**Kick-off: folding camera quadcopter**

A consumer electronics brand wants us to develop and build a folding camera quadcopter for travellers and keen amateur photographers. They carry it in a shoulder bag, unfold it in a field and expect steady pictures from the first minute. It is a premium product: cost matters, but not at the expense of flight time or picture quality. Plan for 50,000 a year. Processes and suppliers are open.

**Flight**
- Hover for 0.63 h (38 minutes) in still air on one charge, drawing 108 W on average from a nominal 11.1 V.
- Take-off mass below 900 g, the limit of its class under the European drone rules.
- Each rotor gives up to 6 N of thrust, and the structure must carry it.

**Carrying and handling**
- Folded, with battery and propellers fitted, it goes into a bag compartment of 235 × 140 × 110 mm.
- It unfolds by hand without tools. The arms must not creep out of place in flight, and must last 5,000 folds.
- The user changes battery and propellers without tools, and can't put a propeller on a rotor that turns the other way.

**Pictures**
- One-inch sensor. The view must stay level and free of rotor vibration while the aircraft tilts up to 35° in any direction.
- At that tilt, the camera can still look anywhere from level to straight down.
- The camera must not touch the ground at rest or on landing.

**Sensing and connections**
- It sees obstacles ahead, behind and below, and measures their distance.
- A USB-C plug with a grip of 12.35 × 6.5 mm and a microSD card (11 × 1 mm in section) go in from outside, with the covers in place.

**Environment**
- Outdoors in dry weather, 0 to 40 °C. No rain rating is asked for.

The brand handles returns itself, so its workshop must be able to replace an arm or the camera unit with ordinary screwdrivers.

The designer's answer:

**What the brief fixes**

At 835 g the aircraft weighs 8.2 N, and four rotors at 6 N give 2.9 times that. The loads that count are 6 N upward at each rotor, the motor's reaction torque, and the pull of the spinning blades.

**Rotors large enough for 38 minutes**

1. *Four 218 mm propellers.* Their discs cover 0.149 m², so hovering ideally takes 8.2^1.5 / √(2 × 1.225 × 0.149) = 39 W. With about 10 W for electronics, 98 W remains, so blades and motors together must reach 40%. Propellers of 180 mm would need 47 W ideally, or 118 W at that efficiency, which breaks the budget.
2. *Two rotor heights.* Front and rear shafts lie 209 mm apart, so the discs overlap by about 9 mm in plan. The front blades run 27 mm above the rear ones. Spreading the rotors instead would lengthen the arms.
3. *Direct-drive outrunners, 1,000 rpm/V.* At 6 N a rotor ideally takes 49 W. With 60% blade efficiency that is 81 W, or 0.086 N m at 9,000 rpm. The motor gives 0.10 N m at 10.5 A. Two 3 × 7 × 3 ball bearings carry the shaft.
4. *Three lithium polymer cells, 6,175 mAh.* 3 × 3.71 V × 6.175 Ah = 68.7 Wh. They weigh 264 g, almost a third of the aircraft.

**Folding four long arms into one bag**

5. *Front arms back, rear arms under them.* The front arms turn 110° about upright pins. The rear arms turn 180° about level pins that point 32° forward, and end upside down below the front arms. With upright rear hinges, the rear propellers would reach 69 mm above the floor, but the front arms' undersides are at 60 mm. Side by side at one level, the arms would make the package wider than 140 mm.
6. *Folding blades.* Each blade swings on a rivet and lies along its arm. A rigid propeller laid lengthwise would make the folded aircraft about 368 mm long.
7. *Carbon tubes, 10 × 10 × 1 mm, bonded to nylon ends.* 6 N at 115 mm bends the tube by about 0.14 mm at 50 GPa. A moist glass-filled nylon tube of that section, at 6 GPa, would give over 1 mm. In the slotted front spigot the stress is 690 N mm × 4.3 / 230 mm⁴ = 13 MPa. The tube itself sees 690 × 5 / 433 = 8 MPa, where such a laminate takes hundreds.

**Arms that stay open without a lock**

8. *Sprung face cams.* A catch would have to be released on each of the four arms; friction alone would let the arm creep. The spring presses with 76 N on a ramp of 0.05 mm per degree: 76 × 0.05 × 57.3 = 0.22 N m. A front motor reacts with 0.10 N m, and a rear arm's weight pulls with about 0.04 N m. Folding starts at about 0.3 N m, or 2.3 N at a front motor.
9. *Thrust goes into stops.* At the rear, 6 N × 101 mm plus the cam's torque makes 0.83 N m. On a lug at 6.2 mm radius that is 134 N, or 46 MPa in filled nylon, which breaks at about 110 MPa when moist. At the front, thrust tilts the barrel with 0.8 N m, which journals 16 mm apart take with 50 N each.
10. *Hardened stainless cams and bases.* The ramps lie face to face at rest, to spread the wear of 5,000 folds.

**A level view from a tilting aircraft**

11. *Three motorised axes.* Level to straight down at 35° of tilt needs +35° to −125° of pitch; the design has +45° to −135°. Roll has ±45° and yaw ±90°. Two axes would leave heading shake in the picture.
12. *Small direct-drive motors.* A 50 g camera 1 mm out of balance asks for 0.5 mN m; pitch is rated at 7. For yaw, 80 g lying 10 mm off the axis asks for 4.5 mN m at 35° of tilt, against 12. Roll is also rated at 12. The pitch axis runs on its motor and an idler bearing, in a die-cast fork with seats reamed in line.
13. *Four silicone isolators.* They hang the unit at about 33 Hz, below the rotors' 88 Hz in hover.
14. *Pitch axis 30 mm above the floor.* As the camera pitches, the lens hood sweeps a 21 mm radius, which leaves 9 mm. At 45° of roll the end of the fork comes lowest, and still clears the ground by 4 mm. Two legs under the front motors and two short ones on the belly hold the aircraft up.

**One frame, with the battery as its roof**

15. *A PBT-GF30 frame carries everything.* The battery slides in from behind and forms the rear top, which saves a door and a second skin. Lips guide it and two sprung buttons catch it.
16. *Stereo cameras in pairs on aluminium castings.* Plastic covers would let a pair drift out of line. The downward pair shares the heat plate, and has a ranger between its cameras.
17. *Air through the belly.* Dry use allows open slots. A 24 mm blower cools a finned plate that takes the processor's 4.5 W.
18. *Bayonet propellers in two hands.* One hand has a thin stem and long lugs, the other a thick stem and short lugs, so neither enters the wrong seat: the long lugs reach 7.6 mm from the axis, against a pocket of 6.9 mm, and the thick stem measures 9.1 mm, against 8.3 mm between the lips.

**Leads across moving joints**

- Each front bundle hangs in a loop that pays out 15 mm as the arm folds.
- Each rear bundle runs through a closed duct in the hinge barrel.
- Gimbal leads, except the yaw motor's own, pass through the hollow motor shafts and twist there.

**How the pieces are made at 50,000 a year**

- *Injection moulding:* frame, covers, arm ends, propellers and battery case. Walls are mostly 1.2 mm with draft; many edges where mould halves shut lean 3°.
- *Die casting:* motor bases and bells, brackets, gimbal links, camera shells and heat plate. Seats, spigots, holes and a few mating faces are cut.
- *Metal injection moulding:* hinge bases and cams, whose ramps would be slow to mill.
- *Heading and grinding:* pins and shafts. Rivets are headed only.
- *Stamping:* gimbal plate and shield can.
- *Bought:* carbon tubes, cells, bearings, stators, magnet rings, gimbal motors, camera, sensors and screws.

**Order of assembly**

1. Build each motor, put it on its pod, bond tube and root in a jig, and fit the hinge.
2. Screw the arms to the frame, then fit the battery plug and driver board.
3. Hang the gimbal on its isolators.
4. Fit nose, top cover and tail sensors.
5. Plug the leads into the main board from below, and fit it with the cooler.
6. Close the belly, twist on the propellers and slide in the battery.

An arm comes off with two hinge screws, once belly, cooler and main board are off and the driver board is lowered to unsolder its leads; a front arm lifts out upward, so the top cover must come off too, and its screws lie under its hinge cover. They have cross recesses, since the workshop's screwdrivers don't turn hex sockets. The gimbal hangs on three plate screws under the top cover, and its video lead unplugs from the main board with belly and cooler off. For screwdrivers alone, the arms' leads need plugs on the driver board; room for plugs that carry 10.5 A has to be found.

**Check against the brief**

| Target | Verdict |
|---|---|
| 0.63 h at 108 W, 11.1 V | To be tested. 68.7 / 108 = 0.636 h, with no reserve. The aircraft must land itself before the charge runs out, and the cells, with the case that they already fill, must grow by what the descent and the added grams take, while blades and motors must beat 40% to stay at 108 W |
| Below 900 g | 835 g as drawn; to be weighed again, since larger cells, their case and the arms' plugs must share the 65 g to spare |
| 235 × 140 × 110 mm folded | About 210 × 127 × 99 mm as drawn, since the folded rear arms rest 5° short of their stops; to be checked again with the larger battery case, over which the front blades fold |
| 6 N at each rotor | Tube, spigot and stops carry it by calculation; frame, screws and the thrust itself to be tested |
| Arms stay open | Met on torque: 0.22 against 0.10 N m |
| 5,000 folds | To be tested |
| Battery and propellers without tools, no mix-up | Met |
| Level to straight down at 35° tilt | Met, with 10° to spare |
| Vibration-free picture | To be tested |
| Camera off the ground | Met at rest: at least 4 mm, at 45° of roll; hard landings to be tested |
| Sensing ahead, behind, below | Fitted; range to be tested |
| USB-C and card | Both pass as drawn: port at least 12.5 mm wide, card slot 11.5 × 1.3 mm. Not assured in production: the grip has about 0.1 mm to each side, but the screw holes let the belly shift by 0.15 mm and the main board by 0.1 mm. Both need locating on the frame, and the port more width. The USB-C socket is sunk 0.6 mm into the main board; on the board's face, it would leave the plug's grip only 0.1 mm above the port's lower edge |
| 0 to 40 °C | To be tested |
| Repair with screwdrivers | Camera unit met; arm missed, since its leads are soldered |
| Premium cost | Not costed |

**Weak spots that stay open**

- Peak current is for seconds only. Held in still air, it would take the driver board to an estimated 135 °C and the battery board to 175 °C. So close to lithium cells, a chip thermistor on each board throttles the motors back from 70 °C on, down to hover current at 85 °C. Hover draws 10 A, which makes (10 / 43.5)² = 5% of the peak's conduction heat. Both limits are still to be tested before release; long climbs at full thrust are lost, and the brand has yet to be asked whether it can do without them.
- The blades stay thick far back along the chord so that the mould fills, which costs efficiency. The brief puts flight time before cost, so the section must be thinned, with a mould or material that still fills it.
- The propeller seats cover much of the air slots in the motor bells. The windings' temperature in hover at 40 °C must be worked out and measured; if it is too high, the seats need openings above the slots.

**Open points**

The model that follows doesn't have these yet, and all hold up its release:

- charge kept back for landing, in larger cells and a larger case
- arms that come off without soldering iron
- a wider USB-C port, with belly and main board located on the frame
- thinner blade sections, with a mould or material that still fills them

design.py (build123d, millimetres) builds the pieces and their assembly, and ends with product, the parts list, where each made piece names the folder of its shop programs. Its other words: bodies: what moves as one, the first standing still; joins: how the copies of a body hold; joints: a tree, each at 0 in the pose drawn; stops: copies that meet at the end of a range; followers: pushed along until they touch; springs: their two ends; cables: drawn only; order: each copy with the way it comes from, and how far; show: about six seconds of the product at work; limbs: a latch, tab or flap that bends as part of its piece; yearly: how many are made in a year; spec: the ratings, loads, sizes and flows of such a product; drives: what moves each axis; tools: tool points with their payload; balances: it walks, flies, swims or balances. Part 1 of 4:

FILE: design.py
"""Folding camera quadcopter: four direct-drive rotors on folding arms, a three-axis gimbal and a slide-in battery.

The nose points to +y and the origin lies on the floor between the rotors. Plans list the right half, from tail to nose.
"""

from bisect import bisect
from functools import cache
from math import copysign, cos, hypot, pi, radians, sin, sqrt, tan

from build123d import *


# ---- Mouldings
WALL, DRAFT, RIB_DRAFT = 1.2, 1, 0.6
SHUT_OFF, ROOT_R, CLOSE_R = 3, 0.6, 0.4  # the lean of edges where a mould's halves meet; the radius of inside corners, and of those close to another piece
BOSS_D, PILOT_D, PILOT_L, CLEAR_D, WELL_D = 4.2, 1.6, 7, 2.3, 4.4  # for 2 mm screws
SMALL_CLEAR_D = 1.8  # for M1.6

# ---- Heights above the floor
FOOT_H, BELLY, SEAM, RIM, LEDGE, DECK, RAIL_TOP, CHIN, HEAD_SEAM = 2, 17, 38, 46, 52, 56, 59.5, 63, 75
HEAD_FLOOR, CEILING, LEDGE_UNDER, OVER_ALL = CHIN + WALL, DECK - WALL, LEDGE - 2 * WALL, 96

# ---- Body
NOSE, CROSS_SEAM, TAIL, WAIST = 113.8, 34.6, -82.2, 29.2
HULL = [(33, -80.3, 2), (36.8, -66.7, 0.8), (WAIST, -55.4, 1), (WAIST, 35.5, 2), (17, 45.5, 3)]  # x, y, corner radius
BELLY_PLAN = [(20.5, -73, 5), (23, -62, 12), (22.5, -52, 12), (22.5, 24.5, 9), (12, 33, 8)]
SHOULDER = [(33.2, -80.6, 2.5), (37.2, -66.4, 2), (36.3, -62.5, 2), (37.9, -44, 6), (27, -35, 2)]
SHOULDER_TOP = [(28, -78.4, 5), (29.2, -66.4, 6), (29, -62.5, 6), (29.6, -47, 3), (24, -41, 2)]
WING = [(17, 35.6, 0), (29.1, 35.6, 0), (37.1, 42.8, 5), (37.1, 64.95, 0.8), (25.8, 60.85, 9), (17, 55.9, 3)]
HINGE_POCKET = [(18.3, 35, 0), (50, 35, 0), (50, 67.8, 0), (26.3, 59.25, 8), (18.3, 54.75, 2)]
POCKET_FRONT = 0.6  # the pocket's front wall leans forward, and is so much thicker inside the head
HINGE_COVER = [(29.4, 36, 1.5), (37, 42.9, 5), (37, 64.7, 1.5), (25.8, 60.7, 9), (17.2, 55.8, 3), (17.2, 45.9, 1.5)]
# y, half width, shoulder height, spine height, fullness
HEAD_ROWS = [(34.8, 29.1, 14.5, 5.4, 3.5), (37.5, 30.9, 13.5, 6.5, 3.8), (40, 33.9, 12.6, 7.4, 4.1), (42.5, 36.2, 12.2, 7.8, 4.4), (47, 37.3, 12, 8, 4.5),
             (62, 37.8, 12, 7.5, 4.5), (80, 37.8, 11.7, 5.5, 4.3), (96, 36.3, 11, 3, 3.8), (NOSE, 35.6, 10, 0.6, 2.8)]
PACK_ROWS = [(34.4, 27.7, 15, 4.8, 3.5), (0, 27.8, 15, 4.8, 3.5), (-35, 27.8, 15, 4.3, 3.5), (-60, 27.8, 15, 3.2, 3.5), (TAIL, 27.8, 14.5, 1.5, 3)]
NOSE_END, TAIL_END = (17, 1.75, 17, 2.4), (50, 3.9, 26, 3)  # length and fullness of the rounded end, in plan and from the side
SPINE_W = 30
RAIL_X, LIP_X, LIP_Z, RAIL_END = 27.85, 26.4, 58.1, -52
RAIL_LIPS = [(16, 30), (-16, -2), (-48, -34)]
CATCH = (-77.7, -74.7)
GIMBAL_HOLE_D, YAW_STOP, BEZEL_Y, BEZEL_TAB = 24, (15, 103.6), 99, (24.6, 29)
EYE_X, EYE_Z, EYE_D, EYE_Y = 29.6, 69.6, 10.4, 106.3
TAIL_POD_X, TAIL_POD_Z, TAIL_POD_Y, TAIL_POD_L = 24.7, 40.5, -80.7, 3.4
TAIL_POD_SIZE, GRILLE_PITCH, TAIL_NOTCH, TAIL_NECK = (16, 15), 2.1, (12.6, 12), 2.1
TAIL_FACE, BRACKET_T, FOOT_T = TAIL_POD_Y + TAIL_NECK, 1.3, 2  # each stereo pair is bonded on one die-cast bracket
TAIL_SCREW, NOSE_SCREW = (7.5, -74.7, 40.9), (26.7, 93.3, 73.2)  # x, y, height of the joint
TOP_SCREWS = [(30.8, 86, HEAD_SEAM), (-30.8, 86, HEAD_SEAM), (0, 51.5, 84)]  # x, y, height of the joint
BELLY_SCREWS = [(21, 31), (-21, 31), (21, -45), (-21, -45), (0, -72)]
COVER_RIBS = [(68, 36.2), (78, 36.1), (93, 35)]  # y, reach
DECK_VENTS = [(x, y) for x in (-7, 0, 7) for y in (-45, -20, 5)]
AIR_PITCH, AIR_IN, AIR_OUT = 3.6, (4.5, 7.5, 9, 7.5, 4.5), (-55, -42)  # slots in the belly
COVER_SCREW, COVER_Z = (29.2, 41.2), 48.7
FOOT_AT, FOOT_D = (15.5, -63), 6
PORT_Y, PORT_W, PORT_H = 7, 13.4, 8  # takes a USB-C plug's grip of 12.35 x 6.5
PORT_SEAT, FLAP_T, FLAP_ROOT, ANCHOR = 28.3, 0.9, -8.6, (-10.9, 1.2, 3.4)  # ANCHOR: place, width and height of a cover's tether
CARD_SLOT, CARD_Z, CARD_WALL, CARD_END = (11.5, 1.3), 34.05, (26.2, 27.2), 27  # for a microSD card of 11 x 1
BROW = [(18, 100, 0), (30.2, 100, 0), (31.8, 106.6, 1.2), (26, 107.4, 12), (18, 106.8, 0)]

# ---- Boards and sensors
DRIVER_SIZE, DRIVER_Y, DRIVER_Z, DRIVER_T = (36, 78), -9, 47.2, 1.2
DRIVER_SCREWS = [(x, y) for x in (-14.5, 14.5) for y in (-36, 18)]
MAIN_SIZE, MAIN_Y, MAIN_Z, MAIN_T = (52, 66), -7, 36, 1
MAIN_SCREWS = [(x, y) for x in (-21.5, 21.5) for y in (-35.5, 21.5)]
CHIP_AT, CHIP_SIZE, CHIP_H, PAD_SIZE, PAD_T, PAD_GAP = (13.5, -16), 14, 1.4, 12, 1.5, 1.2
CAN_AT, CAN_SIZE, CAN_T, CAN_INSET, CAN_VENT_D = (-13.5, -17), (17, 19, 2.4), 0.2, 1, 2
PLATE_Z, PLATE_T, FIN_H, FIN_X, FIN_Y = 30, 1.5, 7.5, (8, 11.4, 14.8, 18.2), (-32, -3)
SENSOR_BAR, SENSOR_Z = (-38.5, -3), 24.4
DOWN_EYES, RANGER_Y = (-34, -7.5), -20.8
BLOWER_SIZE, BLOWER_H, BLOWER_Y, BLOWER_EAR = 24, 6, 11, 14.5
COLLAR_D, SEAL, SEAL_GAP = 21.9, (18, 23.5, 3), 2  # the foam ring's bore, diameter and free thickness; it is squeezed by a third
VISION_BASE, VISION_BASE_H, VISION_D, VISION_L = 6.5, 2.5, 5.6, 4.5
MAIN_FACE, VISION_H = MAIN_Z - MAIN_T, VISION_BASE_H + VISION_L
EYE_BACK = EYE_Y + 0.7 - VISION_H
IMU_Y, IMU_SIZE, IMU_H, GEL_D, GEL_H = 10, 14, 3.5, 3.4, 3  # 6 g on four gel mounts of 0.09 N/mm: 39 Hz, under half the rotors' 88
PLATE_NOTCH = (6.5, 18.4, -33)  # leaves the sockets of the blower and of the downward sensors free
RECEIVER_Y, RECEIVER_Z, RECEIVER_EAR = 71, 82, 15.5
HEAT_NTC, DRIVER_NTC, PACK_NTC = (1.6, 0.8, 0.8), (-6, 0), (-10, -4)  # chip thermistors that throttle the rotors: size, and places in each board's own coordinates
USB_SIZE, USB_MOUTH = (8.94, 3.26, 7.3), 26.3  # width, height and depth; the mouth's distance from the middle
CARD_SOCKET, CARD_MOUTH = (15.2, 14, 1.85), 25.7  # depth, width and height
PLUG_Y, PLUG_EAR, SOCKET_W, SOCKET_H = 41.2, (13, 47.8), 22, 6
POLES_X = {"plus": -3.6, "minus": 3.6, "SDA": 8.4, "SCL": -8.4}  # in socket and plug alike: three blades for each pole, and the outer two for the gauge

# Pads and plugs, in each board's own coordinates; the two large boards face down, so their x points to the left
PHASE_PADS, LAMP_PADS, DRIVER_LINK = (8.6, (10.6, 15.4, 20.2)), [(12.4, 36.2), (15.4, 36.2)], (3.6, 0)
BATTERY_PADS, GAUGE_PADS = ({pole: (-POLES_X[pole], y) for pole in poles} for poles, y in ((("plus", "minus"), 35.4), (("SDA", "SCL"), 36.4)))
MAIN_PLUGS = {"link": (-2.2, -29.6), "blower": (-14.6, -29.6), "belly": (12.4, -29.8), "tail": (-21.2, -21.6), "gimbal": (-13.8, 29.6), "camera": (-5.2, 29.4), "nose": (3.6, 29.4),
              "receiver": (13.2, 29.6), "inertial": (0, 4.5)}
COAX_PLUGS = [(10.5, 3), (17.5, 3)]
CELL_PADS, SOCKET_PADS, BUTTON_AT = {"plus": (-12.4, -8.6), "minus": (12.4, 9.8)}, {"plus": (-12.4, 0.8), "minus": (12.4, -3.4)}, (0, 1.1)
TAP_PADS, DATA_PADS, NTC_PADS, LAMP_PAD = [(-9.6, 8.4), (12.6, -8)], {"SDA": (6.2, 10.4), "SCL": (-6.2, 10.4)}, [(-12.8, 7.2), (-12.8, 10.8)], (2.6, 1.4)
PACK_VOLTS, ROTOR_AMPS, PACK_AMPS = 11.1, 10.5, 43.5  # peak currents

# ---- Cables
POWER_D, PHASE_D, COAX_D, FINE_D, RIBBON_T, FLEX_T = 2.4, 1.1, 0.8, 0.5, 0.6, 0.3
POLE_COLOURS = {"plus": "red", "minus": "black", "SDA": "white", "SCL": "grey"}
DUCT_LANES = (15.9, 4.8, -6.3, -14.4, -19.5)  # degrees: three phases and two lamp wires lie side by side in a rear barrel
VIDEO_D, LEAD_HOLE_D = 1.2, 3  # twenty micro-coaxial cores. Each gimbal lead ends in a slim plug, 2.4 x 1.4 across, that is threaded lengthwise
LOOM_X, SLEEVE_BORE, COAX_Z = 10.6, 2.8, 32.3
LOOP_X, LOOP_Y, LOOP_TOP, FRONT_CLAMP_Z, REAR_CLAMP_Y = (21.9, 13.75), 40.4, 75.5, 57, -52.5  # the loop pays out 15 mm as a front arm folds
WIRE_Z, SHAFT_Y, MAIN_FRONT, MAIN_BACK = 52, 38.4, MAIN_Y + MAIN_SIZE[1] / 2, MAIN_Y - MAIN_SIZE[1] / 2

# ---- Arms
SWEEP, ARM_W, ARM_H, ARM_WALL, ARM_R = 20, 10, 5, 1.1, 2  # ARM_H: each half, from the seam
FRONT_HINGE, FRONT_REACH, FRONT_SET, FRONT_OFFSET, FRONT_FOLD = (30.5, 50, 65), 132.7, 5, 5, 110
REAR_HINGE, REAR_REACH, REAR_OFFSET, REAR_AXIS, REAR_FOLD = (35, -57.9, SEAM), 125, 4.3, 32, 180
FRONT_FLARE, REAR_FLARE, ROOT_WALL = 15.5, 18, 2.4
ROOT_END, POD_NECK = (18, 14), 26  # the carbon tube begins so far from the front and the rear hinge, and ends so far from the motor
TUBE_WALL, BOND, ROOT_SPIGOT, POD_SPIGOT = 1, 0.1, 16, 12  # the spigots are bonded into a square tube of 10 x 10 x 1
SLOT_W, SLOT_TOP, LOOM_Z, BULKHEAD_T, SKIRT_DROP = 2.8, 1.4, -0.7, 2.2, 3.5
POD_D, POD_H, MOTOR_PCD, MOTOR_HOLES, LEAD_AT = 24.8, 5.5, 15, (60, 180, 300), 120
LENS_ARC, LENS_H, LENS_PROUD, LAMP_T, CAP_FLOOR = 52, 3.4, 1.3, 0.8, 1.8
LEG_X, ANTENNA_D, ANTENNA_L = 6.5, 4.1, 42

# ---- Arm hinges, measured along the pin from the barrel's mouth
BORE_D, BORE_L, FLOOR_T, FRONT_BARREL_D, REAR_BARREL_D = 8.6, 17, 1.8, 12.6, 14.6
JOURNAL_D, LEAD_IN, THRUST_T = 8.5, 0.3, 0.5  # the barrel runs on the fixed cam's rim and on the pin, 16 mm apart, against a thrust washer
BARREL_L, REAR_BARREL_L = BORE_L + FLOOR_T, BORE_L + 2.5
DUCT, DUCT_ARC, DUCT_SPAN, DUCT_EXIT = (5.15, 6.35), 46, (-8.5, -0.5), -13  # the rear wires' duct: radii; its ends and its way out, from the bore's floor
FRONT_MOUTH, LUG_ARC, LUG_H = -9, 50, 1.8
PIN_D, PIN_HEAD_D, PIN_HEAD_H, PIN_HOLE_D, GROOVE_D, CLIP_T = 3.02, 5, 0.8, 3.1, 2.3, 0.6
CAM_D, CAM_LAND, CAM_H, CAM_SEAT, KEY_W, KEY_R = 8.2, 2, 3.8, 1.3, 2, 4.9  # CAM_LAND: degrees to each side of a crest
# Helical ramps from the crest on, as (degrees, mm a degree). The arms rest on the steepest, face to face with the sliding cam.
FRONT_RAMPS, REAR_RAMPS, CAM_RAMPS = [(37, 0.027), (21, 0.05)], [(38, 0.015), (34, 0.02), (14, 0.05)], [(52, 0.05)]
FLANGE_TOP, FLANGE_BACK, PIN_CORE_D, PIN_FIT_D = -2, -4, 2.6, 3  # the pin is pressed into the honed base
PIN_GROOVE = FLANGE_BACK - BARREL_L - THRUST_T  # from under the pin's head
EAR_R, EAR_SPREAD, EAR_AZIMUTH, EAR_D, EAR_H = 9.6, 60, 130, 4.6, 2.6
BASE_FOOT, BASE_FOOT_T, BASE_SCREW = 5.5, 2, (5.8, -6.2)
HINGE_RIB = (-37, 8)  # the ends of the frame's ribs over a rear hinge, along its axis
REAR_BIAS = 5  # the rear cam stops short of its seat by more than its keys' play, and so presses the arm on the open stop; folded, the arm rests as far off the other
# 76 N at rest and 117 N on the crest. It presses an arm on its stop with 0.22 N m, against 0.1 N m from a front motor or 0.04 N m
# of a rear arm's weight; folding starts at 0.3 N m. Cams, keys and journals are greased (PTFE grease).
HINGE_SPRING = dict(wire=1.3, outer=7.9, active_coils=4.25, free_length=15.1, fitted_length=round(BORE_L - CAM_SEAT - CAM_H, 2))

# ---- Rotor motors, measured from the pod's top
BELL_D, BASE_D, BASE_T, TUBE_D, TUBE_TOP = 23.4, 22.6, 2.8, 9, 11.4
STATOR_D, STATOR_Z, STATOR_H, SLOTS, POLES, AIR_GAP = 19, 4.6, 6, 12, 14, 0.25
TOOTH_W, COIL = 1.8, [(5.6, 2.9), (8.7, 3.6)]  # a coil's radius and width at both ends; 22 turns of 0.3 mm wire, joined in delta
RING_Z, RING_T, RING_LIP, CAP_Z, BELL_TOP = 3.6, 0.9, (0.7, 1.1), 12.4, 14.4  # RING_LIP: wall and depth where the ring takes the bell's spigot
BEARING_D, BEARING_W, RACE_D, SHAFT_D, SHIM_T, SHAFT_ENDS = 7, 3, 4.3, 3, 0.2, (-1.8, 24)
STATOR_SEAT_D, SPIGOT_D, SHAFT_FIT_D, SPACER_D = TUBE_D - 0.04, BELL_D - 2 * RING_LIP[0] - 0.04, 2.97, 6  # two bonded seats, a press fit, the bore between the bearings
BEARING_SEAT_D, VENT_D = BEARING_D - 0.01, 3.4  # N7 for a 683 ball bearing
SHAFT_GROOVE = (-SHIM_T - CLIP_T, 0.05 - SHIM_T)
VENTS, SEAT_SCREW_R, SEAT_SCREW_AT = (8.3, 9.9), 6.2, 20

# ---- Propellers, measured from the bell's top
SEAT_D, SEAT_FLOOR, SEAT_LIP, SEAT_H, TOOTH_H, TWIST = 18.4, 0.9, 2.8, 3.9, 0.35, 50
# Stem diameter, lug radius and half a lug's arc, for the CCW and the CW hand. The long lugs don't enter the CW seat, nor the thick stem the CCW seat
BAYONETS = [(7.8, 7.6, 16), (9.1, 6.6, 13)]
MARK_RING, MARK_ARC, MARK_H = (6.2, 7.2), 90, 0.3  # the raised arcs that mark the CCW hand
WAVE_WASHER = (2.7, 5, 0.3, 0.1)  # bore, diameter, height as fitted, thickness; free, it is bowed 0.5 high
HUB_L, HUB_W, HUB_Z, BAR_T, DISC_T, GAP_H, STEM_Z, PIVOT = 26.4, 8.8, 4.9, 1.5, 0.9, 2.8, 1.6, 9
RIVET_D, RIVET_END_D, RIVET_HEAD_D, RIVET_BORE, ROOT_T, EDGE_T, BLADE_FOLD = 2.4, 2, 3.4, 1.4, 2.5, 0.3, 102
# The aerofoil: share of the chord from the trailing edge, and share of the thickness there. It thins late, so that the mould fills
AEROFOIL = [(0, 0), (0.02, 0.3), (0.05, 0.58), (0.1, 0.73), (0.3, 0.88), (0.5, 0.96), (0.7, 1), (0.85, 0.96), (0.94, 0.82), (0.985, 0.5), (1, 0)]
ROOT_PLAN = [(-4.3, -4.3, 4.1), (5, -4.3, 14), (13.2, -2.4, 2), (13.2, 2.4, 2), (5, 4.3, 14), (-4.3, 4.3, 4.1)]
PROP_SPRING = dict(wire=0.5, outer=5.4, active_coils=2.5, free_length=6.8, fitted_length=4)
SPRING_BOSS = (4.5, 1.1)  # diameter and height: the spring's closed end grips it
# radius, trailing edge, leading edge, pitch angle, thickness
BLADE_ROWS = [(12.2, -3.8, 3.8, 0, 1.4), (18, -5.6, 6, 6, 1.7), (22, -7.3, 8.2, 13, 2), (25, -9.1, 9.5, 18, 2.1), (28, -11.2, 9.6, 21, 2.1), (31.5, -13, 9.6, 21, 2.1),
              (36, -13.9, 9.5, 21, 2), (42, -13.7, 9.3, 20, 1.9), (50, -13.3, 8.9, 18, 1.8), (60, -12.9, 8.3, 16, 1.6), (70, -12.4, 7.6, 14, 1.5), (80, -11.9, 6.9, 12, 1.3),
              (88, -11.6, 6, 11, 1.2), (93, -11.8, 5.1, 10, 1.1), (97, -12.1, 3.4, 10, 1.1), (101, -12.5, 0.3, 9, 1.1), (105, -13.2, -3.6, 9, 1), (108.2, -13.6, -7, 9, 1)]
PROP_ANGLES = {"front right": 130, "front left": 49, "rear right": 60, "rear left": 126}

# ---- Gimbal, measured from where its axes meet
GIMBAL_AT = (0, 95, 30)
BIG_MOTOR, SMALL_MOTOR = (19, 8, 11), (16, 7, 9.5)  # diameter, height, screw circle
GIMBAL_HOLES, HOLLOW_SHAFT, CABLE_BORE, SHAFT_SLEEVE = (90, 210, 330), 4, 4.3, (3.3, 3.9, 11)  # the sleeve's bore, diameter and length
LINK_T, LINK_WEB, LINK_R, LINK_HALF, LID_T, LID_REACH = 4, 1.4, 10.5, 6.5, 1, 30
YAW_TOP, ROLL_FACE, YOKE_BACK, PRONG_X, PRONG_R, PRONG_REACH = 31, -34.5, -26.5, 22.5, 9, 19.5
SEAT_END, SEAT_CORNER, YOKE_CORNER, CORNER_HOLE, SHELL_TAP = -13.5, 3, 7, (3.3, 27.9), 5  # CORNER_HOLE: diameter, height
CAMERA_X, CAMERA_Z, CAMERA_BACK, CAMERA_FRONT, SHELL_T = 15.5, 14, -16, 11, 1.3
STOP_LUG, STOP_RIB = (15.3, 2.2, 3.4, 123), (16.5, -13.8, 2.4)  # pitch stop. The camera's lug: reach, width, height, bearing; the yoke's rib: inner face, tip, thickness
PITCH_PILOT, PILOT_BUSH, IDLER_FLANGE, IDLER_BOSS = (6, 1), (4.4, 6, 2.4), (8.1, 0.8), 2.7  # the pitch motor's spigot; a flanged F683 bearing on its boss
SHELL_DOWELS, DOWEL, DOWEL_DEPTH, IDLER_HOLE_D = [(7.6, 11.8), (7.6, -11.8)], (1.5, 5), 3.2, 3.03
DOWEL_FIT, DOWEL_SLOT = DOWEL[0] + 0.02, (0.3, 3)  # the second dowel's slot reaches so far outward and inward of it
CAMERA_SCREWS, LENS_D, HOOD_SIZE, GLASS_SIZE, GLASS_SEAT = [(-11.4, 6.6), (-11.4, -6.6)], 16.8, (28, 25, 6), (23, 20, 0.8), 1.2
ISOLATORS, ISOLATOR_HOLE_D, MOUNT_Z, MOUNT_T = [(x, y) for x in (-18, 18) for y in (71, 93)], 6, 69, 1
ISOLATOR_D, ISOLATOR_WALL = 8.4, 0.6  # in 25 Shore A the gimbal hangs at 33 Hz, well under the rotors' 88
ISOLATOR_LIP_D, ISOLATOR_LIP_T, ISOLATOR_LEAD_IN = 9, 0.8, (0.4, 0.3)  # the lips hold it in the floor and the plate; width and height of their chamfer
CONTROL_Y, CONTROL_EAR, CONTROL_PLUGS = 76, 8, {"roll": -8.4, "pitch": -2.8, "camera": 2.8, "yaw": 8.4}

# ---- Battery, inside
PACK_BASE, CELL, CELL_FRONT = 56.2, (46, 91, 9.4), 29.2
LID_RIBS, LID_RIB_Z, LID_TABS, TAB_X = (15, -15, -45), 89, (24, -8, -36), 8  # the cells may swell by 12% under the ribs, and the leads run above them
LATCH_Y, LATCH_W, LATCH_H, LATCH_X, LATCH_FLANGE, LATCH_LIP, LATCH_TRAVEL = -71, 6.8, 17, 27.5, 20.2, 1.1, 1.8
GATE_ROOM = 0.4  # more play ahead of a latch's flange, where its gate leaves a vestige
LATCH_SPRING = dict(wire=0.4, outer=3.8, active_coils=6, free_length=11, fitted_length=7.8)
CELL_FOAM, NTC_SIZE, NTC_Y = (32, 78, 3), (3, 6, 0.6), -20
FUNNEL_L, FUNNEL = 4.4, 1.5  # the lead-in of the runners' grooves
PACK_BOARD, PACK_BOARD_Y, BUTTON_W, BUTTON_H = (31, 26, 1), -75, 13, 7


# ======================================================================== Shapes that many pieces share

def polar(radius, angle):
    return radius * cos(radians(angle)), radius * sin(radians(angle))


def whole(half):
    """A plan from its right half."""
    return [*half, *((-x, y, r) for x, y, r in reversed(half))]


def both(shape):
    return [shape, shape.mirror(Plane.YZ)]


def oblong(x0, x1, y0, y1, radius=0):
    return [(x0, y0, radius), (x1, y0, radius), (x1, y1, radius), (x0, y1, radius)]


def outline(corners, z=0, inset=0):
    """A closed wire through anticlockwise corners (x, y, radius), moved inward by inset."""
    points, turns = [Vector(x, y, z) for x, y, _ in corners], []
    for k, point in enumerate(points):
        come, go = (point - points[k - 1]).normalized(), (points[(k + 1) % len(points)] - point).normalized()
        tip = point + Vector(0, 0, 1).cross(come + go) * (inset / (1 + come.dot(go)))
        radius = corners[k][2] and max(corners[k][2] - (inset if come.cross(go).Z > 0 else -inset), 0.2)
        reach = radius * tan(radians(come.get_angle(go)) / 2)
        turns.append((tip - come * reach, come, tip + go * reach))
    edges = []
    for (start, way, end), following in zip(turns, turns[1:] + turns[:1]):
        edges += [Edge.make_tangent_arc(start, way, end)] if start != end else []
        edges.append(Edge.make_line(end, following[0]))
    return Wire(edges)


def prism(corners, z0, z1, draft=DRAFT, inset=0):
    """A plan drawn from z0 to z1, narrowing by the draft (widening if that is negative)."""
    return Solid.make_loft([outline(corners, z0, inset), outline(corners, z1, inset + abs(z1 - z0) * tan(radians(draft)))], ruled=True)


def slab(x0, x1, y0, y1, z0, z1, draft=0, radius=0):
    return prism(oblong(*sorted((x0, x1)), *sorted((y0, y1)), radius), z0, z1, draft)


def notch(back, mouth, y0, y1, z0, z1, radius=0):
    """A way along x through a wall, narrowing from z0 to z1: its edges and its mouth lean for the shut-off, its back has only draft."""
    lean, draft = (abs(z1 - z0) * tan(radians(angle)) for angle in (SHUT_OFF, RIB_DRAFT))
    way = copysign(1, mouth - back)
    narrow = oblong(*sorted((back + way * draft, mouth - way * lean)), y0 + lean, y1 - lean, radius)
    return Solid.make_loft([outline(oblong(*sorted((back, mouth)), y0, y1, radius), z0), outline(narrow, z1)], ruled=True)


def ramped(x0, x1, y0, y1, z0, z1):
    """A lip on the right whose rear inner corner is cut back, as a lead-in."""
    return prism([(x0, y0 + 1.4, 0), (x0 + 0.9, y0, 0), (x1, y0, 0), (x1, y1, 0), (x0, y1, 0)], z0, z1, RIB_DRAFT)


def post(x, y, d, z0, z1, draft=RIB_DRAFT):
    """A round of diameter d at z0 that narrows toward z1 by the draft."""
    plane, length = Plane((x, y, z0), x_dir=(0.6, 0.8, 0), z_dir=(0, 0, z1 - z0)), abs(z1 - z0)
    return Solid.make_cone(d / 2, d / 2 - length * tan(radians(draft)), length, plane) if draft else Solid.make_cylinder(d / 2, length, plane)


def boss(x, y, tip, root, depth):
    """A screw boss with its pilot hole."""
    return post(x, y, BOSS_D, tip, root, -RIB_DRAFT) - post(x, y, PILOT_D, tip, tip + (depth if root > tip else -depth))


def sector(r0, r1, a0, a1, z0, z1):
    side = Face(Wire.make_polygon([(*polar(r, a0), z) for r, z in ((r0, z0), (r1, z0), (r1, z1), (r0, z1))]))
    return Solid.revolve(side, a1 - a0, Axis.Z)


def turned(profile):
    """A round solid about z from its half section (radius, z)."""
    return Solid.revolve(Face(Wire.make_polygon([(r, 0, z) for r, z in profile])), 360, Axis.Z)


def softened(solid, radius, end):
    """The solid with the edges of its top (end = -1) or bottom (end = 0) rounded."""
    return solid.fillet(radius, solid.faces().sort_by(Axis.Z)[end].edges())


def inside_corners(part, z):
    """The edges where walls and bosses stand on the level z."""
    return [edge for edge in part.edges() if all(abs((edge @ t).Z - z) < 0.001 for t in (0, 0.5, 1)) and edge.is_interior]


def edges_near(part, *points):
    """The edge nearest to each point on the right, and its twin on the left."""
    return [min(part.edges(), key=lambda edge: (edge @ 0.5 - Vector(side * x, y, z)).length) for x, y, z in points for side in (1, -1)]


def link(radius, half, reach, z0, z1, draft):
    """A gimbal link's outline drawn from z0 to z1: a round end about the origin and a strip toward -y."""
    return post(0, 0, 2 * radius, z0, z1, draft) + slab(-half, half, -reach, 0, z0, z1, draft, 2)


def eased(rows, y):
    """The sizes at y, on curves through the rows that never overshoot them."""
    rows = sorted(rows)
    k = min(max(bisect([row[0] for row in rows], y) - 1, 0), len(rows) - 2)
    step = rows[k + 1][0] - rows[k][0]
    t, sizes = (y - rows[k][0]) / step, []
    for i in range(1, len(rows[0])):
        rates = [(b[i] - a[i]) / (b[0] - a[0]) for a, b in zip(rows, rows[1:])]
        slopes = [rates[0], *(2 * p * q / (p + q) if p * q > 0 else 0 for p, q in zip(rates, rates[1:])), rates[-1]]
        sizes.append((1 - t) ** 2 * ((1 + 2 * t) * rows[k][i] + t * step * slopes[k]) + t * t * ((3 - 2 * t) * rows[k + 1][i] + (t - 1) * step * slopes[k + 1]))
    return sizes


def spaced(points, count):
    """Points at even steps along a fine polyline, with their other sizes."""
    run = [0]
    for a, b in zip(points, points[1:]):
        run.append(run[-1] + hypot(b[0] - a[0], b[1] - a[1]))
    picked = []
    for k in range(count):
        along = run[-1] * k / (count - 1)
        i = min(bisect(run, along), len(run) - 1) - 1
        picked.append([u + (v - u) * (along - run[i]) / (run[i + 1] - run[i]) for u, v in zip(points[i], points[i + 1])])
    return picked


def stations(rows, end, wall, count):
    """Sections of a crowned shell from its flat end to its rounded one, wall inside the skin."""
    start, stop = rows[0][0], rows[-1][0]
    way, fine = (1 if stop > start else -1), []
    length = abs(stop - start) - 2 * wall
    closing = lambda left, span, n: (1 - max(1 - left / span, 0) ** n) ** (1 / n)
    first = (1 - (1 - 0.1 ** end[1]) ** (1 / end[1])) * (end[0] - wall)
    for k in range(301):
        left = first + (length - first) * (1 - k / 300) ** 3
        y = stop - way * (wall + left)
        half, shoulder, spine, n = eased(rows, y)
        flare = (eased(rows, y + 0.1)[0] - half) / 0.1
        wide, high = closing(left, end[0] - wall, end[1]), closing(left, end[2] - wall, end[3])
        fine.append((y, (half - wall * hypot(1, flare)) * wide, (shoulder - wall) * high, spine * high, n, (SPINE_W - wall) * wide))
    return spaced(fine, count)


def crown(rows, end, wall=0):
    """The skin of the head or the battery above their seam; with a wall, the room inside, which reaches below the seam."""
    lean, sections = tan(radians(DRAFT)) * (1 if rows[-1][0] > rows[0][0] else -1), []
    under = 0.3 * bool(wall)
    for y, half, shoulder, spine, n, spine_w in stations(rows, end, wall, 36):
        fine = []
        for k in range(201):
            rise = sin(k * pi / 400) ** (2 / n)
            x = (half - min(0.03 * shoulder, 0.2 * half) * rise) * max(cos(k * pi / 400), 0) ** (2 / n)
            fine.append((x, (shoulder + under) * rise + spine * rise * max(1 - (x / spine_w) ** 3, 0) ** 2))
        side = spaced(fine, 11)[:-1]
        across = [*side, (0, shoulder + under + spine), *((-x, z) for x, z in reversed(side))]
        points = [Vector(x, y + lean * z, HEAD_SEAM - under + z) for x, z in across]
        step = (points[1] - points[0]).length
        ways = [Vector(-0.04, lean * up, up).normalized() * step for up in (1, -1)]
        arch = Edge.make_spline(points, ways, parameters=list(range(len(points))), scale=False)
        sections.append(Wire([arch, Edge.make_line(points[-1], points[0])]))
    return Solid.make_loft(sections)


def tub(rows, end, levels):
    """A solid under a crowned shell's rim, through levels (z, inset)."""
    side = [Vector(half, y) for y, half, *_ in stations(rows, end, 0, 36)][:-1]
    rim = Edge.make_spline([*side, Vector(0, rows[-1][0]), *(Vector(-p.X, p.Y) for p in reversed(side))])
    way, wires = (1 if rows[-1][0] > rows[0][0] else -1), []
    for z, inset in levels:
        points = [rim @ (k / 90) + Vector(0, 0, way).cross(rim % (k / 90)) * inset + Vector(0, 0, z) for k in range(91)]
        points[0].Y = points[-1].Y = rows[0][0] + way * inset
        points = [points[0], *points[2:-2], points[-1]]
        curve = Edge.make_spline(points, parameters=[0, *range(2, 89), 90])
        wires.append(Wire([*(curve.trim(k / 6, (k + 1) / 6) for k in range(6)), Edge.make_line(points[-1], points[0])]))
    return Solid.make_loft(wires, ruled=True)


def swell(wide, narrow, z0, z1, steps, wall=0):
    """A smooth solid from one plan at z0 to a narrower one at z1; steps are (share of the height, share of the narrowing)."""
    way = 1 if z1 > z0 else -1
    z0, z1 = z0 - way * 0.3 * bool(wall), z1 - way * wall
    plan = lambda t: whole([[u + (v - u) * t for u, v in zip(a, b)] for a, b in zip(wide, narrow)])
    return Solid.make_loft([outline(plan(t), z0 + (z1 - z0) * h, wall * (1 - 0.5 * t * t)) for h, t in steps])


# ======================================================================== Where the moving parts sit

FRONT_ARM = Location(FRONT_HINGE, (0, 0, SWEEP))
FRONT_ARM_LEFT = Location((-FRONT_HINGE[0], *FRONT_HINGE[1:]), (0, 0, 180 - SWEEP))
REAR_ARM = Location(REAR_HINGE, (0, 0, REAR_AXIS))
REAR_ARM_LEFT = Location((-REAR_HINGE[0], *REAR_HINGE[1:]), (0, 0, 180 - REAR_AXIS))
REAR_BEND = Rot(0, 0, -SWEEP - REAR_AXIS)  # from the rear hinge's axis to its arm
REAR_BARREL = Location(Plane((-BORE_L, 0, 0), x_dir=(0, 0, -1), z_dir=(1, 0, 0)))  # the barrel's mouth, in the arm
FRONT_BASE = Location((*FRONT_HINGE[:2], FRONT_HINGE[2] + FRONT_MOUTH), (0, 0, EAR_AZIMUTH - 180))
FRONT_LUG = EAR_AZIMUTH - 180 + FRONT_FOLD / 2 - SWEEP  # the stop lug's bearing, in the arm
HINGE_EARS = [polar(EAR_R, 180 + side * EAR_SPREAD) for side in (-1, 1)]
FRONT_HINGE_SCREWS = [tuple((FRONT_BASE * Pos(*ear)).position)[:2] for ear in HINGE_EARS]
REAR_HINGE_SCREWS = [tuple((REAR_ARM * Pos(BASE_SCREW[1] - BORE_L, side * BASE_SCREW[0])).position)[:2] for side in (-1, 1)]


# ======================================================================== Body

@cache
def shoulders(wall=0):
    return swell(SHOULDER, SHOULDER_TOP, RIM, DECK, [(0, 0), (0.22, 0.04), (0.45, 0.15), (0.66, 0.33), (0.82, 0.54), (0.93, 0.77), (1, 1)], wall)


@cache
def belly(wall=0):
    hull = [(x - 0.15, y - (0.15 if y > 0 else -0.15), r) for x, y, r in HULL]
    return swell(hull, BELLY_PLAN, SEAM, BELLY, [(0, 0), (0.2, 0.03), (0.4, 0.1), (0.6, 0.23), (0.78, 0.42), (0.92, 0.69), (1, 1)], wall)


@cache
def head(wall=0):
    return crown(HEAD_ROWS, NOSE_END, wall)


@cache
def pack(wall=0):
    return crown(PACK_ROWS, TAIL_END, wall)


@cache
def hull():
    """The frame's skirt, widest at the rim; its front leans forward under the head."""
    leaning = [(x, y + 0.7 * (y > 0), r) for x, y, r in HULL]
    return Solid.make_loft([outline(whole(HULL), SEAM, 0.15), outline(whole(HULL), RIM), outline(whole(leaning), CHIN + 0.5, 0.2)], ruled=True)


def hinge_pockets():
    top = HEAD_SEAM + 5
    widen, lean = ((top - LEDGE) * tan(radians(angle)) for angle in (RIB_DRAFT, SHUT_OFF))
    leaning = [(x, y + (lean - widen) / cos(radians(SWEEP)) * (y > FRONT_HINGE[1]), r) for x, y, r in HINGE_POCKET]
    return both(softened(Solid.make_loft([outline(HINGE_POCKET, LEDGE), outline(leaning, top, -widen)], ruled=True), CLOSE_R, 0))


def nose_opening():
    return slab(-50, 50, BEZEL_Y - 0.05, 125, HEAD_FLOOR, HEAD_SEAM + 5, -SHUT_OFF)


def cable_shaft():
    return slab(-16.5, 16.5, 35.3, 43.9, LEDGE - 2, HEAD_SEAM + 1, -RIB_DRAFT)


def head_notches():
    """Ways for the front arms' wires and for the battery's socket."""
    return [*both(slab(15.5, 20, 38.5, 43.5, CHIN - 3, HEAD_SEAM + 1, -DRAFT)), slab(-SOCKET_W / 2 - 0.4, SOCKET_W / 2 + 0.4, 34, 37.5, HEAD_SEAM - SOCKET_H - 0.3, 80, -DRAFT)]


def lip_windows():
    """Openings in the deck under the battery's lips and catches."""
    return [side for y0, y1 in (*RAIL_LIPS, CATCH) for side in both(notch(RAIL_X - 0.1, LIP_X - 0.4, y0 - 0.3, y1 + 0.3, DECK - 3, LIP_Z))]


def barrel_openings():
    return both(REAR_ARM * REAR_BARREL * post(0, 0, REAR_BARREL_D + 0.5, -1, REAR_BARREL_L, 0))


def tail_notches(z1):
    return both(slab(TAIL_POD_X - TAIL_NOTCH[0] / 2, TAIL_POD_X + TAIL_NOTCH[0] / 2, -83, -77.5, SEAM + (0.5 if z1 < SEAM else -0.5), z1, SHUT_OFF if z1 < SEAM else RIB_DRAFT))


def make_frame():
    """Carries everything: battery deck with rails, rear shoulders, hinge ledges and the floor of the head."""
    with BuildPart() as frame:
        add(hull())
        add([slab(-45, 45, -90, RAIL_END, RIM + 0.5, 70), slab(-45, 45, -90, CROSS_SEAM + 0.5, RAIL_TOP, 70)], mode=Mode.SUBTRACT)
        add(shoulders())
        add(softened(slab(-RAIL_X, RAIL_X, -90, CROSS_SEAM + 0.5, DECK, 70, -DRAFT), CLOSE_R, 0), mode=Mode.SUBTRACT)
        # room for the boards, and the hollow canopies over the rear arms
        room = softened(prism(whole(HULL), SEAM - 1, CEILING, RIB_DRAFT, 1.25), ROOT_R, -1) - slab(-45, 45, 35.6, 50, LEDGE - WALL, 60)
        add(room - slab(-45, 45, -90, RAIL_END + 2, RIM - 0.1, 60), mode=Mode.SUBTRACT)
        add([room & shoulders(WALL), *(shoulders(WALL) - prism(whole(HULL), RIM - 1, 60, -RIB_DRAFT, -0.05)).solids()], mode=Mode.SUBTRACT)
        # head: a tray with a ledge for each front hinge
        add(both(prism(WING, LEDGE_UNDER, HEAD_SEAM, -RIB_DRAFT)))
        add(tub(HEAD_ROWS, NOSE_END, [(CHIN, 1.3), (HEAD_FLOOR + 0.3, 0.4), (HEAD_SEAM, 0.1)]) - slab(-45, 45, 30, 36.5, CHIN - 1, 80))
        tray = tub(HEAD_ROWS, NOSE_END, [(HEAD_FLOOR, 1.65), (HEAD_SEAM + 1, 1.3)]) - both(Pos(0, POCKET_FRONT) * prism(WING, CHIN, HEAD_SEAM + 2, RIB_DRAFT, -0.3))
        tray = tray.fillet(2.5 * ROOT_R, [edge for edge in tray.edges() if (edge @ 0.5).Z > CHIN + 3 and WING[3][1] < (edge @ 0.5).Y < WING[3][1] + 1 and edge.length > 5])
        add([softened(tray, ROOT_R, 0), cable_shaft()], mode=Mode.SUBTRACT)
        add([*hinge_pockets(), nose_opening()], mode=Mode.SUBTRACT)
        bulkhead = [(34.8, LEDGE - WALL, 0), (36.7, LEDGE - WALL, 0), (36.2, HEAD_SEAM, 0), (35, HEAD_SEAM, 0), (34.7, DECK, ROOT_R), (33, DECK, 0), (33, CEILING, 0), (34.7, CEILING, ROOT_R)]
        add(Solid.extrude(Plane.YZ * Face(outline(bulkhead, -30)), (60, 0, 0)) & slab(-29, 29, 30, 40, LEDGE - 2, 80, RIB_DRAFT))
        fillet(edges_near(frame.part, (*HINGE_POCKET[0][:2], CHIN), (16.5, 44, DECK + 2)), CLOSE_R)  # the upright corners of the hinges' boxes
        # battery lips and catches
        add(both(ramped(LIP_X, WAIST + 0.3, *CATCH, DECK - 2.6, RAIL_TOP) - shoulders(WALL / 2)))
        add([side for y0, y1 in RAIL_LIPS for side in both(ramped(LIP_X, RAIL_X + 0.5, y0, y1, DECK - 0.5, RAIL_TOP))])
        add(lip_windows(), mode=Mode.SUBTRACT)
        # bosses
        under = CEILING + 0.3
        tall = [(x, y, SEAM) for x, y in BELLY_SCREWS] + [(x, y, MAIN_Z) for x, y in MAIN_SCREWS]
        add([boss(x, y, tip, under, PILOT_L) for x, y, tip in tall + [(x, y, DRIVER_Z) for x, y in DRIVER_SCREWS]])
        add([post(x, y, CLEAR_D + 0.2, DECK + 0.1, tip + PILOT_L + WALL) for x, y, tip in tall], mode=Mode.SUBTRACT)
        add(both(post(*YAW_STOP, 3, CHIN + 0.5, CHIN - 4.5)))  # end the gimbal's yaw when it is switched off
        add([side for x, y in FRONT_HINGE_SCREWS for side in both(post(x, y, CLEAR_D, LEDGE + 0.1, RIM, 0))], mode=Mode.SUBTRACT)
        add(both(post(*COVER_SCREW, BOSS_D, LEDGE - 0.5, COVER_Z) + post(*COVER_SCREW, BOSS_D, LEDGE - 0.5, LEDGE + 2.5)))
        add(both(post(*COVER_SCREW, PILOT_D, COVER_Z, LEDGE + 1.5, 0)), mode=Mode.SUBTRACT)
        add(both(boss(*PLUG_EAR, HEAD_SEAM - SOCKET_H + 2, CHIN + 0.5, 6)))
        add(both(boss(*NOSE_SCREW, CHIN + 0.5, PILOT_L)) + both(boss(*TAIL_SCREW, under, PILOT_L)))
        add([post(x, y, WELL_D + 2 * WALL, top, CHIN + 0.5, -RIB_DRAFT) for x, y, top in TOP_SCREWS])
        add([post(x, y, WELL_D, top - WALL, CHIN - 1, -RIB_DRAFT) + post(x, y, CLEAR_D, top - 2, top + 1, 0) for x, y, top in TOP_SCREWS], mode=Mode.SUBTRACT)
        roots = [edge for z in (CEILING, HEAD_FLOOR) for edge in inside_corners(frame.part, z) if edge.is_closed and edge.length > pi * BOSS_D]
        fillet(roots + inside_corners(frame.part, CHIN), ROOT_R)  # round the bosses, and where the head stands out from the hull
        add([side for x, y in REAR_HINGE_SCREWS for side in both(boss(x, y, SEAM + BASE_FOOT, under, 10))])
        section = whole([(0.5, RIM + 0.5, 0), (0.6, CEILING, ROOT_R), (1.5, CEILING, 0), (1.5, DECK, 0)])
        cores = [post(side * x, y, BOSS_D - 1, SEAM, DECK + 1, 0) for x, y in REAR_HINGE_SCREWS for side in (1, -1)] + [post(*BELLY_SCREWS[-1], BOSS_D - 1, SEAM, DECK + 1, 0)]
        for y in (-BASE_SCREW[0], BASE_SCREW[0]):  # a rear hinge's foot bears on two pads, whose ribs run on to the tail wall and to the middle boss
            rib = REAR_ARM * Pos(0, y, -SEAM) * Solid.extrude(Plane.YZ * Face(outline(section, HINGE_RIB[0])), (HINGE_RIB[1] - HINGE_RIB[0], 0, 0)) & shoulders(WALL / 2)
            pad = REAR_ARM * slab(BASE_SCREW[1] - BORE_L, -0.3 - BORE_L, y - 0.8, y + 0.8, under - SEAM, BASE_FOOT, RIB_DRAFT)
            add(both(rib + pad - cores))
        x, y = REAR_HINGE_SCREWS[1]
        add(Pos(0, y) * Solid.extrude(Plane.YZ * Face(outline(section, -x)), (2 * x, 0, 0)) - cores)  # ties the two hinges, so that their moments balance
        # openings
        holes = [post(*GIMBAL_AT[:2], GIMBAL_HOLE_D, CHIN - 1, CHIN + 2, 0), *(post(x, y, ISOLATOR_HOLE_D, CHIN - 1, CHIN + 2, 0) for x, y in ISOLATORS)]
        holes += both(post(*FRONT_HINGE[:2], 6.8, LEDGE_UNDER - 1, LEDGE + 1, 0)) + both(slab(BEZEL_TAB[0] - 0.1, BEZEL_TAB[1] + 0.1, BEZEL_Y - 0.05, BEZEL_Y + WALL + 0.1, CHIN - 1, CHIN + 2))
        holes += [slab(x - 1.5, x + 1.5, y - 9, y + 9, CEILING - 1, DECK + 1, 0, 1.4) for x, y in DECK_VENTS]  # air for the battery
        add(holes + head_notches() + barrel_openings() + tail_notches(TAIL_POD_Z + TAIL_NOTCH[1] / 2), mode=Mode.SUBTRACT)
    return frame.part


def make_top_cover():
    """The head's crown, with its spine running into the battery."""
    inside = head(WALL / 2)
    with BuildPart() as cover:
        add(head())
        add(both(softened(prism(BROW, HEAD_SEAM, HEAD_SEAM + 1.4, 8), 0.6, -1)))  # over the forward cameras
        add(head(WALL), mode=Mode.SUBTRACT)
        posts = [boss(x, y, tip, OVER_ALL, OVER_ALL - tip) for x, y, tip in TOP_SCREWS] + both(boss(RECEIVER_EAR, RECEIVER_Y, RECEIVER_Z + 1, OVER_ALL, 7.5))
        add([each & inside for each in posts])
        for y, reach in COVER_RIBS:  # ribs that locate it in the frame
            tab = slab(reach - 2.2, reach, y - 0.5, y + 0.5, HEAD_SEAM + 0.5, HEAD_SEAM - 1.5, DRAFT)
            add(both((slab(reach - 2.3, 40, y - 0.5, y + 0.5, HEAD_SEAM + 0.2, 90, -RIB_DRAFT) & inside) + tab))
    return cover.part


def make_bottom_cover():
    """The belly, with the rear legs, air slots and windows of the downward sensors."""
    with BuildPart() as cover:
        add(belly())
        add(both(post(*FOOT_AT, FOOT_D + 0.6, FOOT_H, BELLY + 0.5, -7)))
        add([belly(WALL), *both(post(*FOOT_AT, FOOT_D - 1.5, FOOT_H + WALL, BELLY + 2, -7))], mode=Mode.SUBTRACT)
        add([post(x, y, WELL_D + 2 * WALL, SEAM, BELLY, -RIB_DRAFT) & (belly(WALL / 2) & slab(-45, 45, -90, 50, 0, SEAM)) for x, y in BELLY_SCREWS])
        add([post(x, y, WELL_D, SEAM - WALL, BELLY - 1, -RIB_DRAFT) + post(x, y, CLEAR_D, SEAM - 2, SEAM + 1, 0) for x, y in BELLY_SCREWS], mode=Mode.SUBTRACT)
        rim = PLATE_Z - BLOWER_H - SEAL_GAP  # of the collar through which the blower draws outside air only
        add(post(0, BLOWER_Y, COLLAR_D, rim, BELLY + 0.5, -DRAFT) - post(0, BLOWER_Y, COLLAR_D - 2, rim, BELLY, DRAFT))
        fillet([edge for z in (FOOT_H + WALL, BELLY, BELLY + WALL) for edge in inside_corners(cover.part, z)], ROOT_R)
        add(belly_slots(), mode=Mode.SUBTRACT)
        add([post(0, y, VISION_D + 1, BELLY - 1, BELLY + 2, 0) for y in DOWN_EYES] + [slab(-3.5, 3.5, RANGER_Y - 6.5, RANGER_Y + 6.5, BELLY - 1, BELLY + 2, 0, 2)], mode=Mode.SUBTRACT)
        backing = [port * slab(-WALL - 0.1, 2, -14.2, 12.8, -11, 0, RIB_DRAFT) for port in PORTS] + [PORTS[1] * slab(CARD_WALL[0] - PORT_SEAT - 0.15, 2, -7.8, 7.8, -14, 0, RIB_DRAFT)]
        add([each & belly(WALL / 2) for each in backing])
        add([port * slab(0, 3, -13, 11.6, 0.5, -11, -RIB_DRAFT) for port in PORTS], mode=Mode.SUBTRACT)  # seats for the port covers, with room for a fingernail
        add(port_windows() + barrel_openings() + tail_notches(TAIL_POD_Z - TAIL_NOTCH[1] / 2), mode=Mode.SUBTRACT)
        add(card_funnel(), mode=Mode.SUBTRACT)
    return cover.part


PORTS = [Location((side * PORT_SEAT, PORT_Y, SEAM), (0, 0, 90 - 90 * side)) for side in (1, -1)]  # x outward: USB-C on the right, the card on the left


def port_windows():
    """Notches in the belly's rim, which the frame closes from above: for the ports, and for their covers' tethers."""
    at, w, h = ANCHOR
    floors = (-3, CARD_WALL[1] - PORT_SEAT)
    return [port * way for port, floor in zip(PORTS, floors)
            for way in (notch(floor, 2, -PORT_W / 2, PORT_W / 2, 0.5, -PORT_H), notch(-3, 2, at - w / 2 - 0.2, at + w / 2 + 0.2, 0.5, -h - 0.1))]


def card_funnel(reach=CARD_WALL[1] + 0.2):
    """The card's slot, which flares outward to guide the card and to let a fingernail press it."""
    w, h = CARD_SLOT
    stages = ((CARD_WALL[0] - 0.3, 0, 0), (CARD_WALL[0] + 0.4, 0.02, 0.02), (CARD_WALL[1] + 0.1, 0.5, 0.9), (reach, 0.5 + 0.01 * (reach - CARD_WALL[1]), 0.9 + 0.01 * (reach - CARD_WALL[1])))
    place = Location(Plane((0, PORT_Y, CARD_Z), x_dir=(0, 1, 0), z_dir=(-1, 0, 0)))
    return place * Solid.make_loft([outline(oblong(-w / 2 - u, w / 2 + u, -h / 2 - v, h / 2 + v), x) for x, u, v in stages], ruled=True)

def belly_slots():
    """Air comes in under the blower and leaves behind the fins."""
    spans = [(k, BLOWER_Y - half, BLOWER_Y + half) for k, half in enumerate(AIR_IN, -2)] + [(k, *AIR_OUT) for k in range(-3, 4)]
    return [slab(AIR_PITCH * k - 0.9, AIR_PITCH * k + 0.9, y0, y1, BELLY - 1, BELLY + 2, 0, 0.8) for k, y0, y1 in spans]


def make_hinge_cover(left=False):
    """Hides the clip and the screws of a front hinge."""
    with BuildPart() as cover:
        add(softened(prism(HINGE_COVER, LEDGE_UNDER, RIM, 2), 0.8, 0))
        add(prism(HINGE_COVER, LEDGE, RIM + 1, 2, 0.95), mode=Mode.SUBTRACT)
        add(post(*COVER_SCREW, WELL_D + 1.6, COVER_Z, RIM + 0.5, 0))
        add([post(*COVER_SCREW, WELL_D - 0.3, RIM - 1, COVER_Z - 1, 0), post(*COVER_SCREW, CLEAR_D, RIM, COVER_Z + 1, 0)], mode=Mode.SUBTRACT)
        if left:
            mirror(about=Plane.YZ, mode=Mode.REPLACE)
    return cover.part


def bezel_plan(inset):
    """The bezel's face: an arc behind the nose that steps back to a flange at each eye."""
    step = EYE_X - EYE_D / 2 - 0.1 - inset
    tip, back = NOSE - 1.6 - inset, BEZEL_Y + WALL - inset
    points = [(-35, 95), (35, 95), (35, back), (step, back), (step - 0.2, 105.6 - inset)]
    edges = [Edge.make_line(a, b) for a, b in zip(points, points[1:])]
    edges += [edge.mirror(Plane.YZ) for edge in edges[1:]] + [Edge.make_three_point_arc(points[-1], (0, tip), (-points[-1][0], points[-1][1]))]
    return Solid.extrude(Face(Wire(edges)).moved(Pos(0, 0, CHIN - 2)), (0, 0, 20))


EYE = Location(Plane((EYE_X, 0, EYE_Z), x_dir=(1, 0, 0), z_dir=(0, 1, 0)))


def eye_sockets():
    half = VISION_BASE / 2 + 0.25
    return both(EYE * (slab(-half, half, -half, half, EYE_Y + 0.7 - VISION_L, BEZEL_Y - 1, -DRAFT, 1.6) + post(0, 0, VISION_D + 0.5, BEZEL_Y, EYE_Y + 2)))


def make_nose_bezel():
    """Closes the nose; its corner barrels stand clear round the two forward vision cameras."""
    half, r = (HEAD_SEAM - HEAD_FLOOR) / 2, EYE_D / 2
    with BuildPart() as bezel:
        add(bezel_plan(0))
        add([bezel_plan(WALL), slab(-40, 40, 90, BEZEL_Y, 50, 90)], mode=Mode.SUBTRACT)
        add(EYE * slab(-70, 10, -half, half, BEZEL_Y - 0.5, NOSE, RIB_DRAFT), mode=Mode.INTERSECT)
        add(both(slab(*BEZEL_TAB, BEZEL_Y, BEZEL_Y + WALL, CHIN + 0.1, HEAD_FLOOR + 1)))  # tabs into the floor
        housing = prism([(-r - 0.7, -r, 0), (r, -r, 4), (r, r, 4), (-r - 0.7, r, 0)], BEZEL_Y + 0.5, EYE_Y)
        add(both(EYE * (housing + post(0, 0, EYE_D - 1.4, EYE_Y, EYE_Y + 0.9, 30))))
        add(eye_sockets(), mode=Mode.SUBTRACT)
    return bezel.part


def nose_bracket_casting():
    """z points rearward from the bezel's back, and y up from the cameras' axes."""
    x, y, z = NOSE_SCREW[0], NOSE_SCREW[2] - EYE_Z, BEZEL_Y - NOSE_SCREW[1]
    arch = whole([(EYE_X - 5, 4, 2), (EYE_X - 5, -4.6, 1), (EYE_X + 3.4, -4.6, 1), (EYE_X + 3.4, 7.5, 2), (EYE_X - 2, 10.4, 2)])
    with BuildPart() as bracket:
        add(prism(arch, 0, BRACKET_T + 0.2, 2))
        add(slab(-22, 22, 8.7, 10.2, 1, 4.5, 1.5))  # stiffens the bridge
        add(both(slab(x - 2, x + 2.3, y - 0.05, y + FOOT_T + 0.05, 1, z + 2.3, RIB_DRAFT)))
        add(both(slab(EYE_X - 2.9, EYE_X + 2.9, -2.9, 2.9, 0, BEZEL_Y - EYE_BACK, 2, 1.2)))  # pads for the cameras
        add(both(slab(EYE_X - 1.6, EYE_X + 1.6, -0.9, 0.9, -2, 3, -2, 0.6)), mode=Mode.SUBTRACT)  # for their flexible circuits
    return bracket.part


def make_nose_bracket():
    """Bridges the gimbal plate and keeps the forward cameras in line."""
    with BuildPart() as bracket:
        add(nose_bracket_casting())
        add(both(foot_hole(NOSE_SCREW[0], NOSE_SCREW[2] - EYE_Z, BEZEL_Y - NOSE_SCREW[1])), mode=Mode.SUBTRACT)
    return bracket.part


def foot_hole(x, y, z):
    return Pos(x, y, z) * Rot(-90, 0, 0) * post(0, 0, 2.2, -0.5, FOOT_T + 0.5, 0)


def tail_bracket_casting():
    """z points forward from the pods' necks, and y down from the cameras' axes."""
    x, y, z = TAIL_SCREW[0], TAIL_POD_Z - TAIL_SCREW[2], TAIL_SCREW[1] - TAIL_FACE
    half, window = VISION_BASE / 2 + 1.35, VISION_BASE / 2 + 0.05
    bar = whole([(TAIL_POD_X - half, y - 0.2, 1), (TAIL_POD_X - half, -5.7, 1), (TAIL_POD_X + 5.9, -5.7, 1.5), (TAIL_POD_X + 5.9, half, 1.5)])
    with BuildPart() as bracket:
        add(prism(bar, 0, BRACKET_T, 2))
        add([slab(-15, 15, y + 0.2, y + FOOT_T - 0.2, 1, 3.2, 1.5), *both(slab(x - 2.4, x + 2.4, y - 0.03, y + FOOT_T + 0.03, 1, z + 2.3, RIB_DRAFT))])
        add(both(slab(TAIL_POD_X - window, TAIL_POD_X + window, -window, window, -0.1, 2, -1.5, 1.5)), mode=Mode.SUBTRACT)
    return bracket.part


def make_tail_bracket():
    """Keeps the backward cameras in line, and carries their pods."""
    with BuildPart() as bracket:
        add(tail_bracket_casting())
        add(both(foot_hole(TAIL_SCREW[0], TAIL_POD_Z - TAIL_SCREW[2], TAIL_SCREW[1] - TAIL_FACE)), mode=Mode.SUBTRACT)
    return bracket.part


def make_tail_pod():
    """A ribbed cover that stands clear round a backward vision camera; z points rearward."""
    w, h = TAIL_NOTCH[0] - 0.5, TAIL_NOTCH[1] - 0.2
    with BuildPart() as pod:
        with BuildSketch():
            RectangleRounded(*TAIL_POD_SIZE, 4)
        extrude(amount=TAIL_POD_L, taper=15)
        with BuildSketch():
            RectangleRounded(w, h, 1.5)
        extrude(amount=-TAIL_NECK)
        with BuildSketch(Plane.XY.offset(-TAIL_NECK - 1)):
            RectangleRounded(w - 2.2, h - 2.2, 0.6)
        extrude(amount=TAIL_NECK + TAIL_POD_L - 0.8, taper=DRAFT, mode=Mode.SUBTRACT)
        with Locations((0, 0, TAIL_POD_L)):
            with GridLocations(GRILLE_PITCH, 0, 5, 1):
                Box(1, TAIL_POD_SIZE[0], 1.2, mode=Mode.SUBTRACT)
            with GridLocations(4 * GRILLE_PITCH, 0, 2, 1):
                Box(0.7, 8, 5, mode=Mode.SUBTRACT)
        Hole(VISION_D / 2 + 0.1)
    return pod.part


def make_port_cover():
    """A soft flap on a tether: its plug fills the port, its flange stops on the belly, and a tab takes a fingernail. x points outward; z = 0 at the seam."""
    at, w, h = ANCHOR
    with BuildPart() as cover:
        add(slab(0, FLAP_T, at - 1.6, PORT_W / 2 + 1.3, 0, -PORT_H - 0.8, RIB_DRAFT))
        add(notch(-0.95, 0.8, -PORT_W / 2 - 0.13, PORT_W / 2 + 0.13, 0, -PORT_H - 0.1, 0.4))
        add(slab(0.45, FLAP_T + 0.4, PORT_W / 2, PORT_W / 2 + 3.2, 0, -6, RIB_DRAFT, 0.3))
        add([slab(-WALL - 0.3, 0.5, at - w / 2, at + w / 2, 0, -h, RIB_DRAFT), slab(-WALL - 0.9, -WALL - 0.1, at - 1.8, at + 1.8, 0, -h, RIB_DRAFT)])
    return cover.part


# ======================================================================== Boards and cooling

def board(size, thickness, holes):
    with BuildPart() as laminate:
        with BuildSketch():
            RectangleRounded(*size, 2)
            with Locations(*holes):
                Circle(1.1, mode=Mode.SUBTRACT)
        extrude(amount=thickness)
    return laminate.part


def make_driver_board():
    return board(DRIVER_SIZE, DRIVER_T, [(x, y - DRIVER_Y) for x, y in DRIVER_SCREWS])


def make_main_board():
    """Notched at its right edge, where the USB-C socket is sunk into it."""
    y, half = PORT_Y - MAIN_Y, USB_SIZE[0] / 2 + 0.13
    with BuildPart() as laminate:
        add(board(MAIN_SIZE, MAIN_T, [(x, y - MAIN_Y) for x, y in MAIN_SCREWS]))
        add(slab(-MAIN_SIZE[0] / 2 - 2, USB_SIZE[2] - USB_MOUTH + 0.15, y - half, y + half, -1, MAIN_T + 1, 0, 0.5), mode=Mode.SUBTRACT)
    return laminate.part
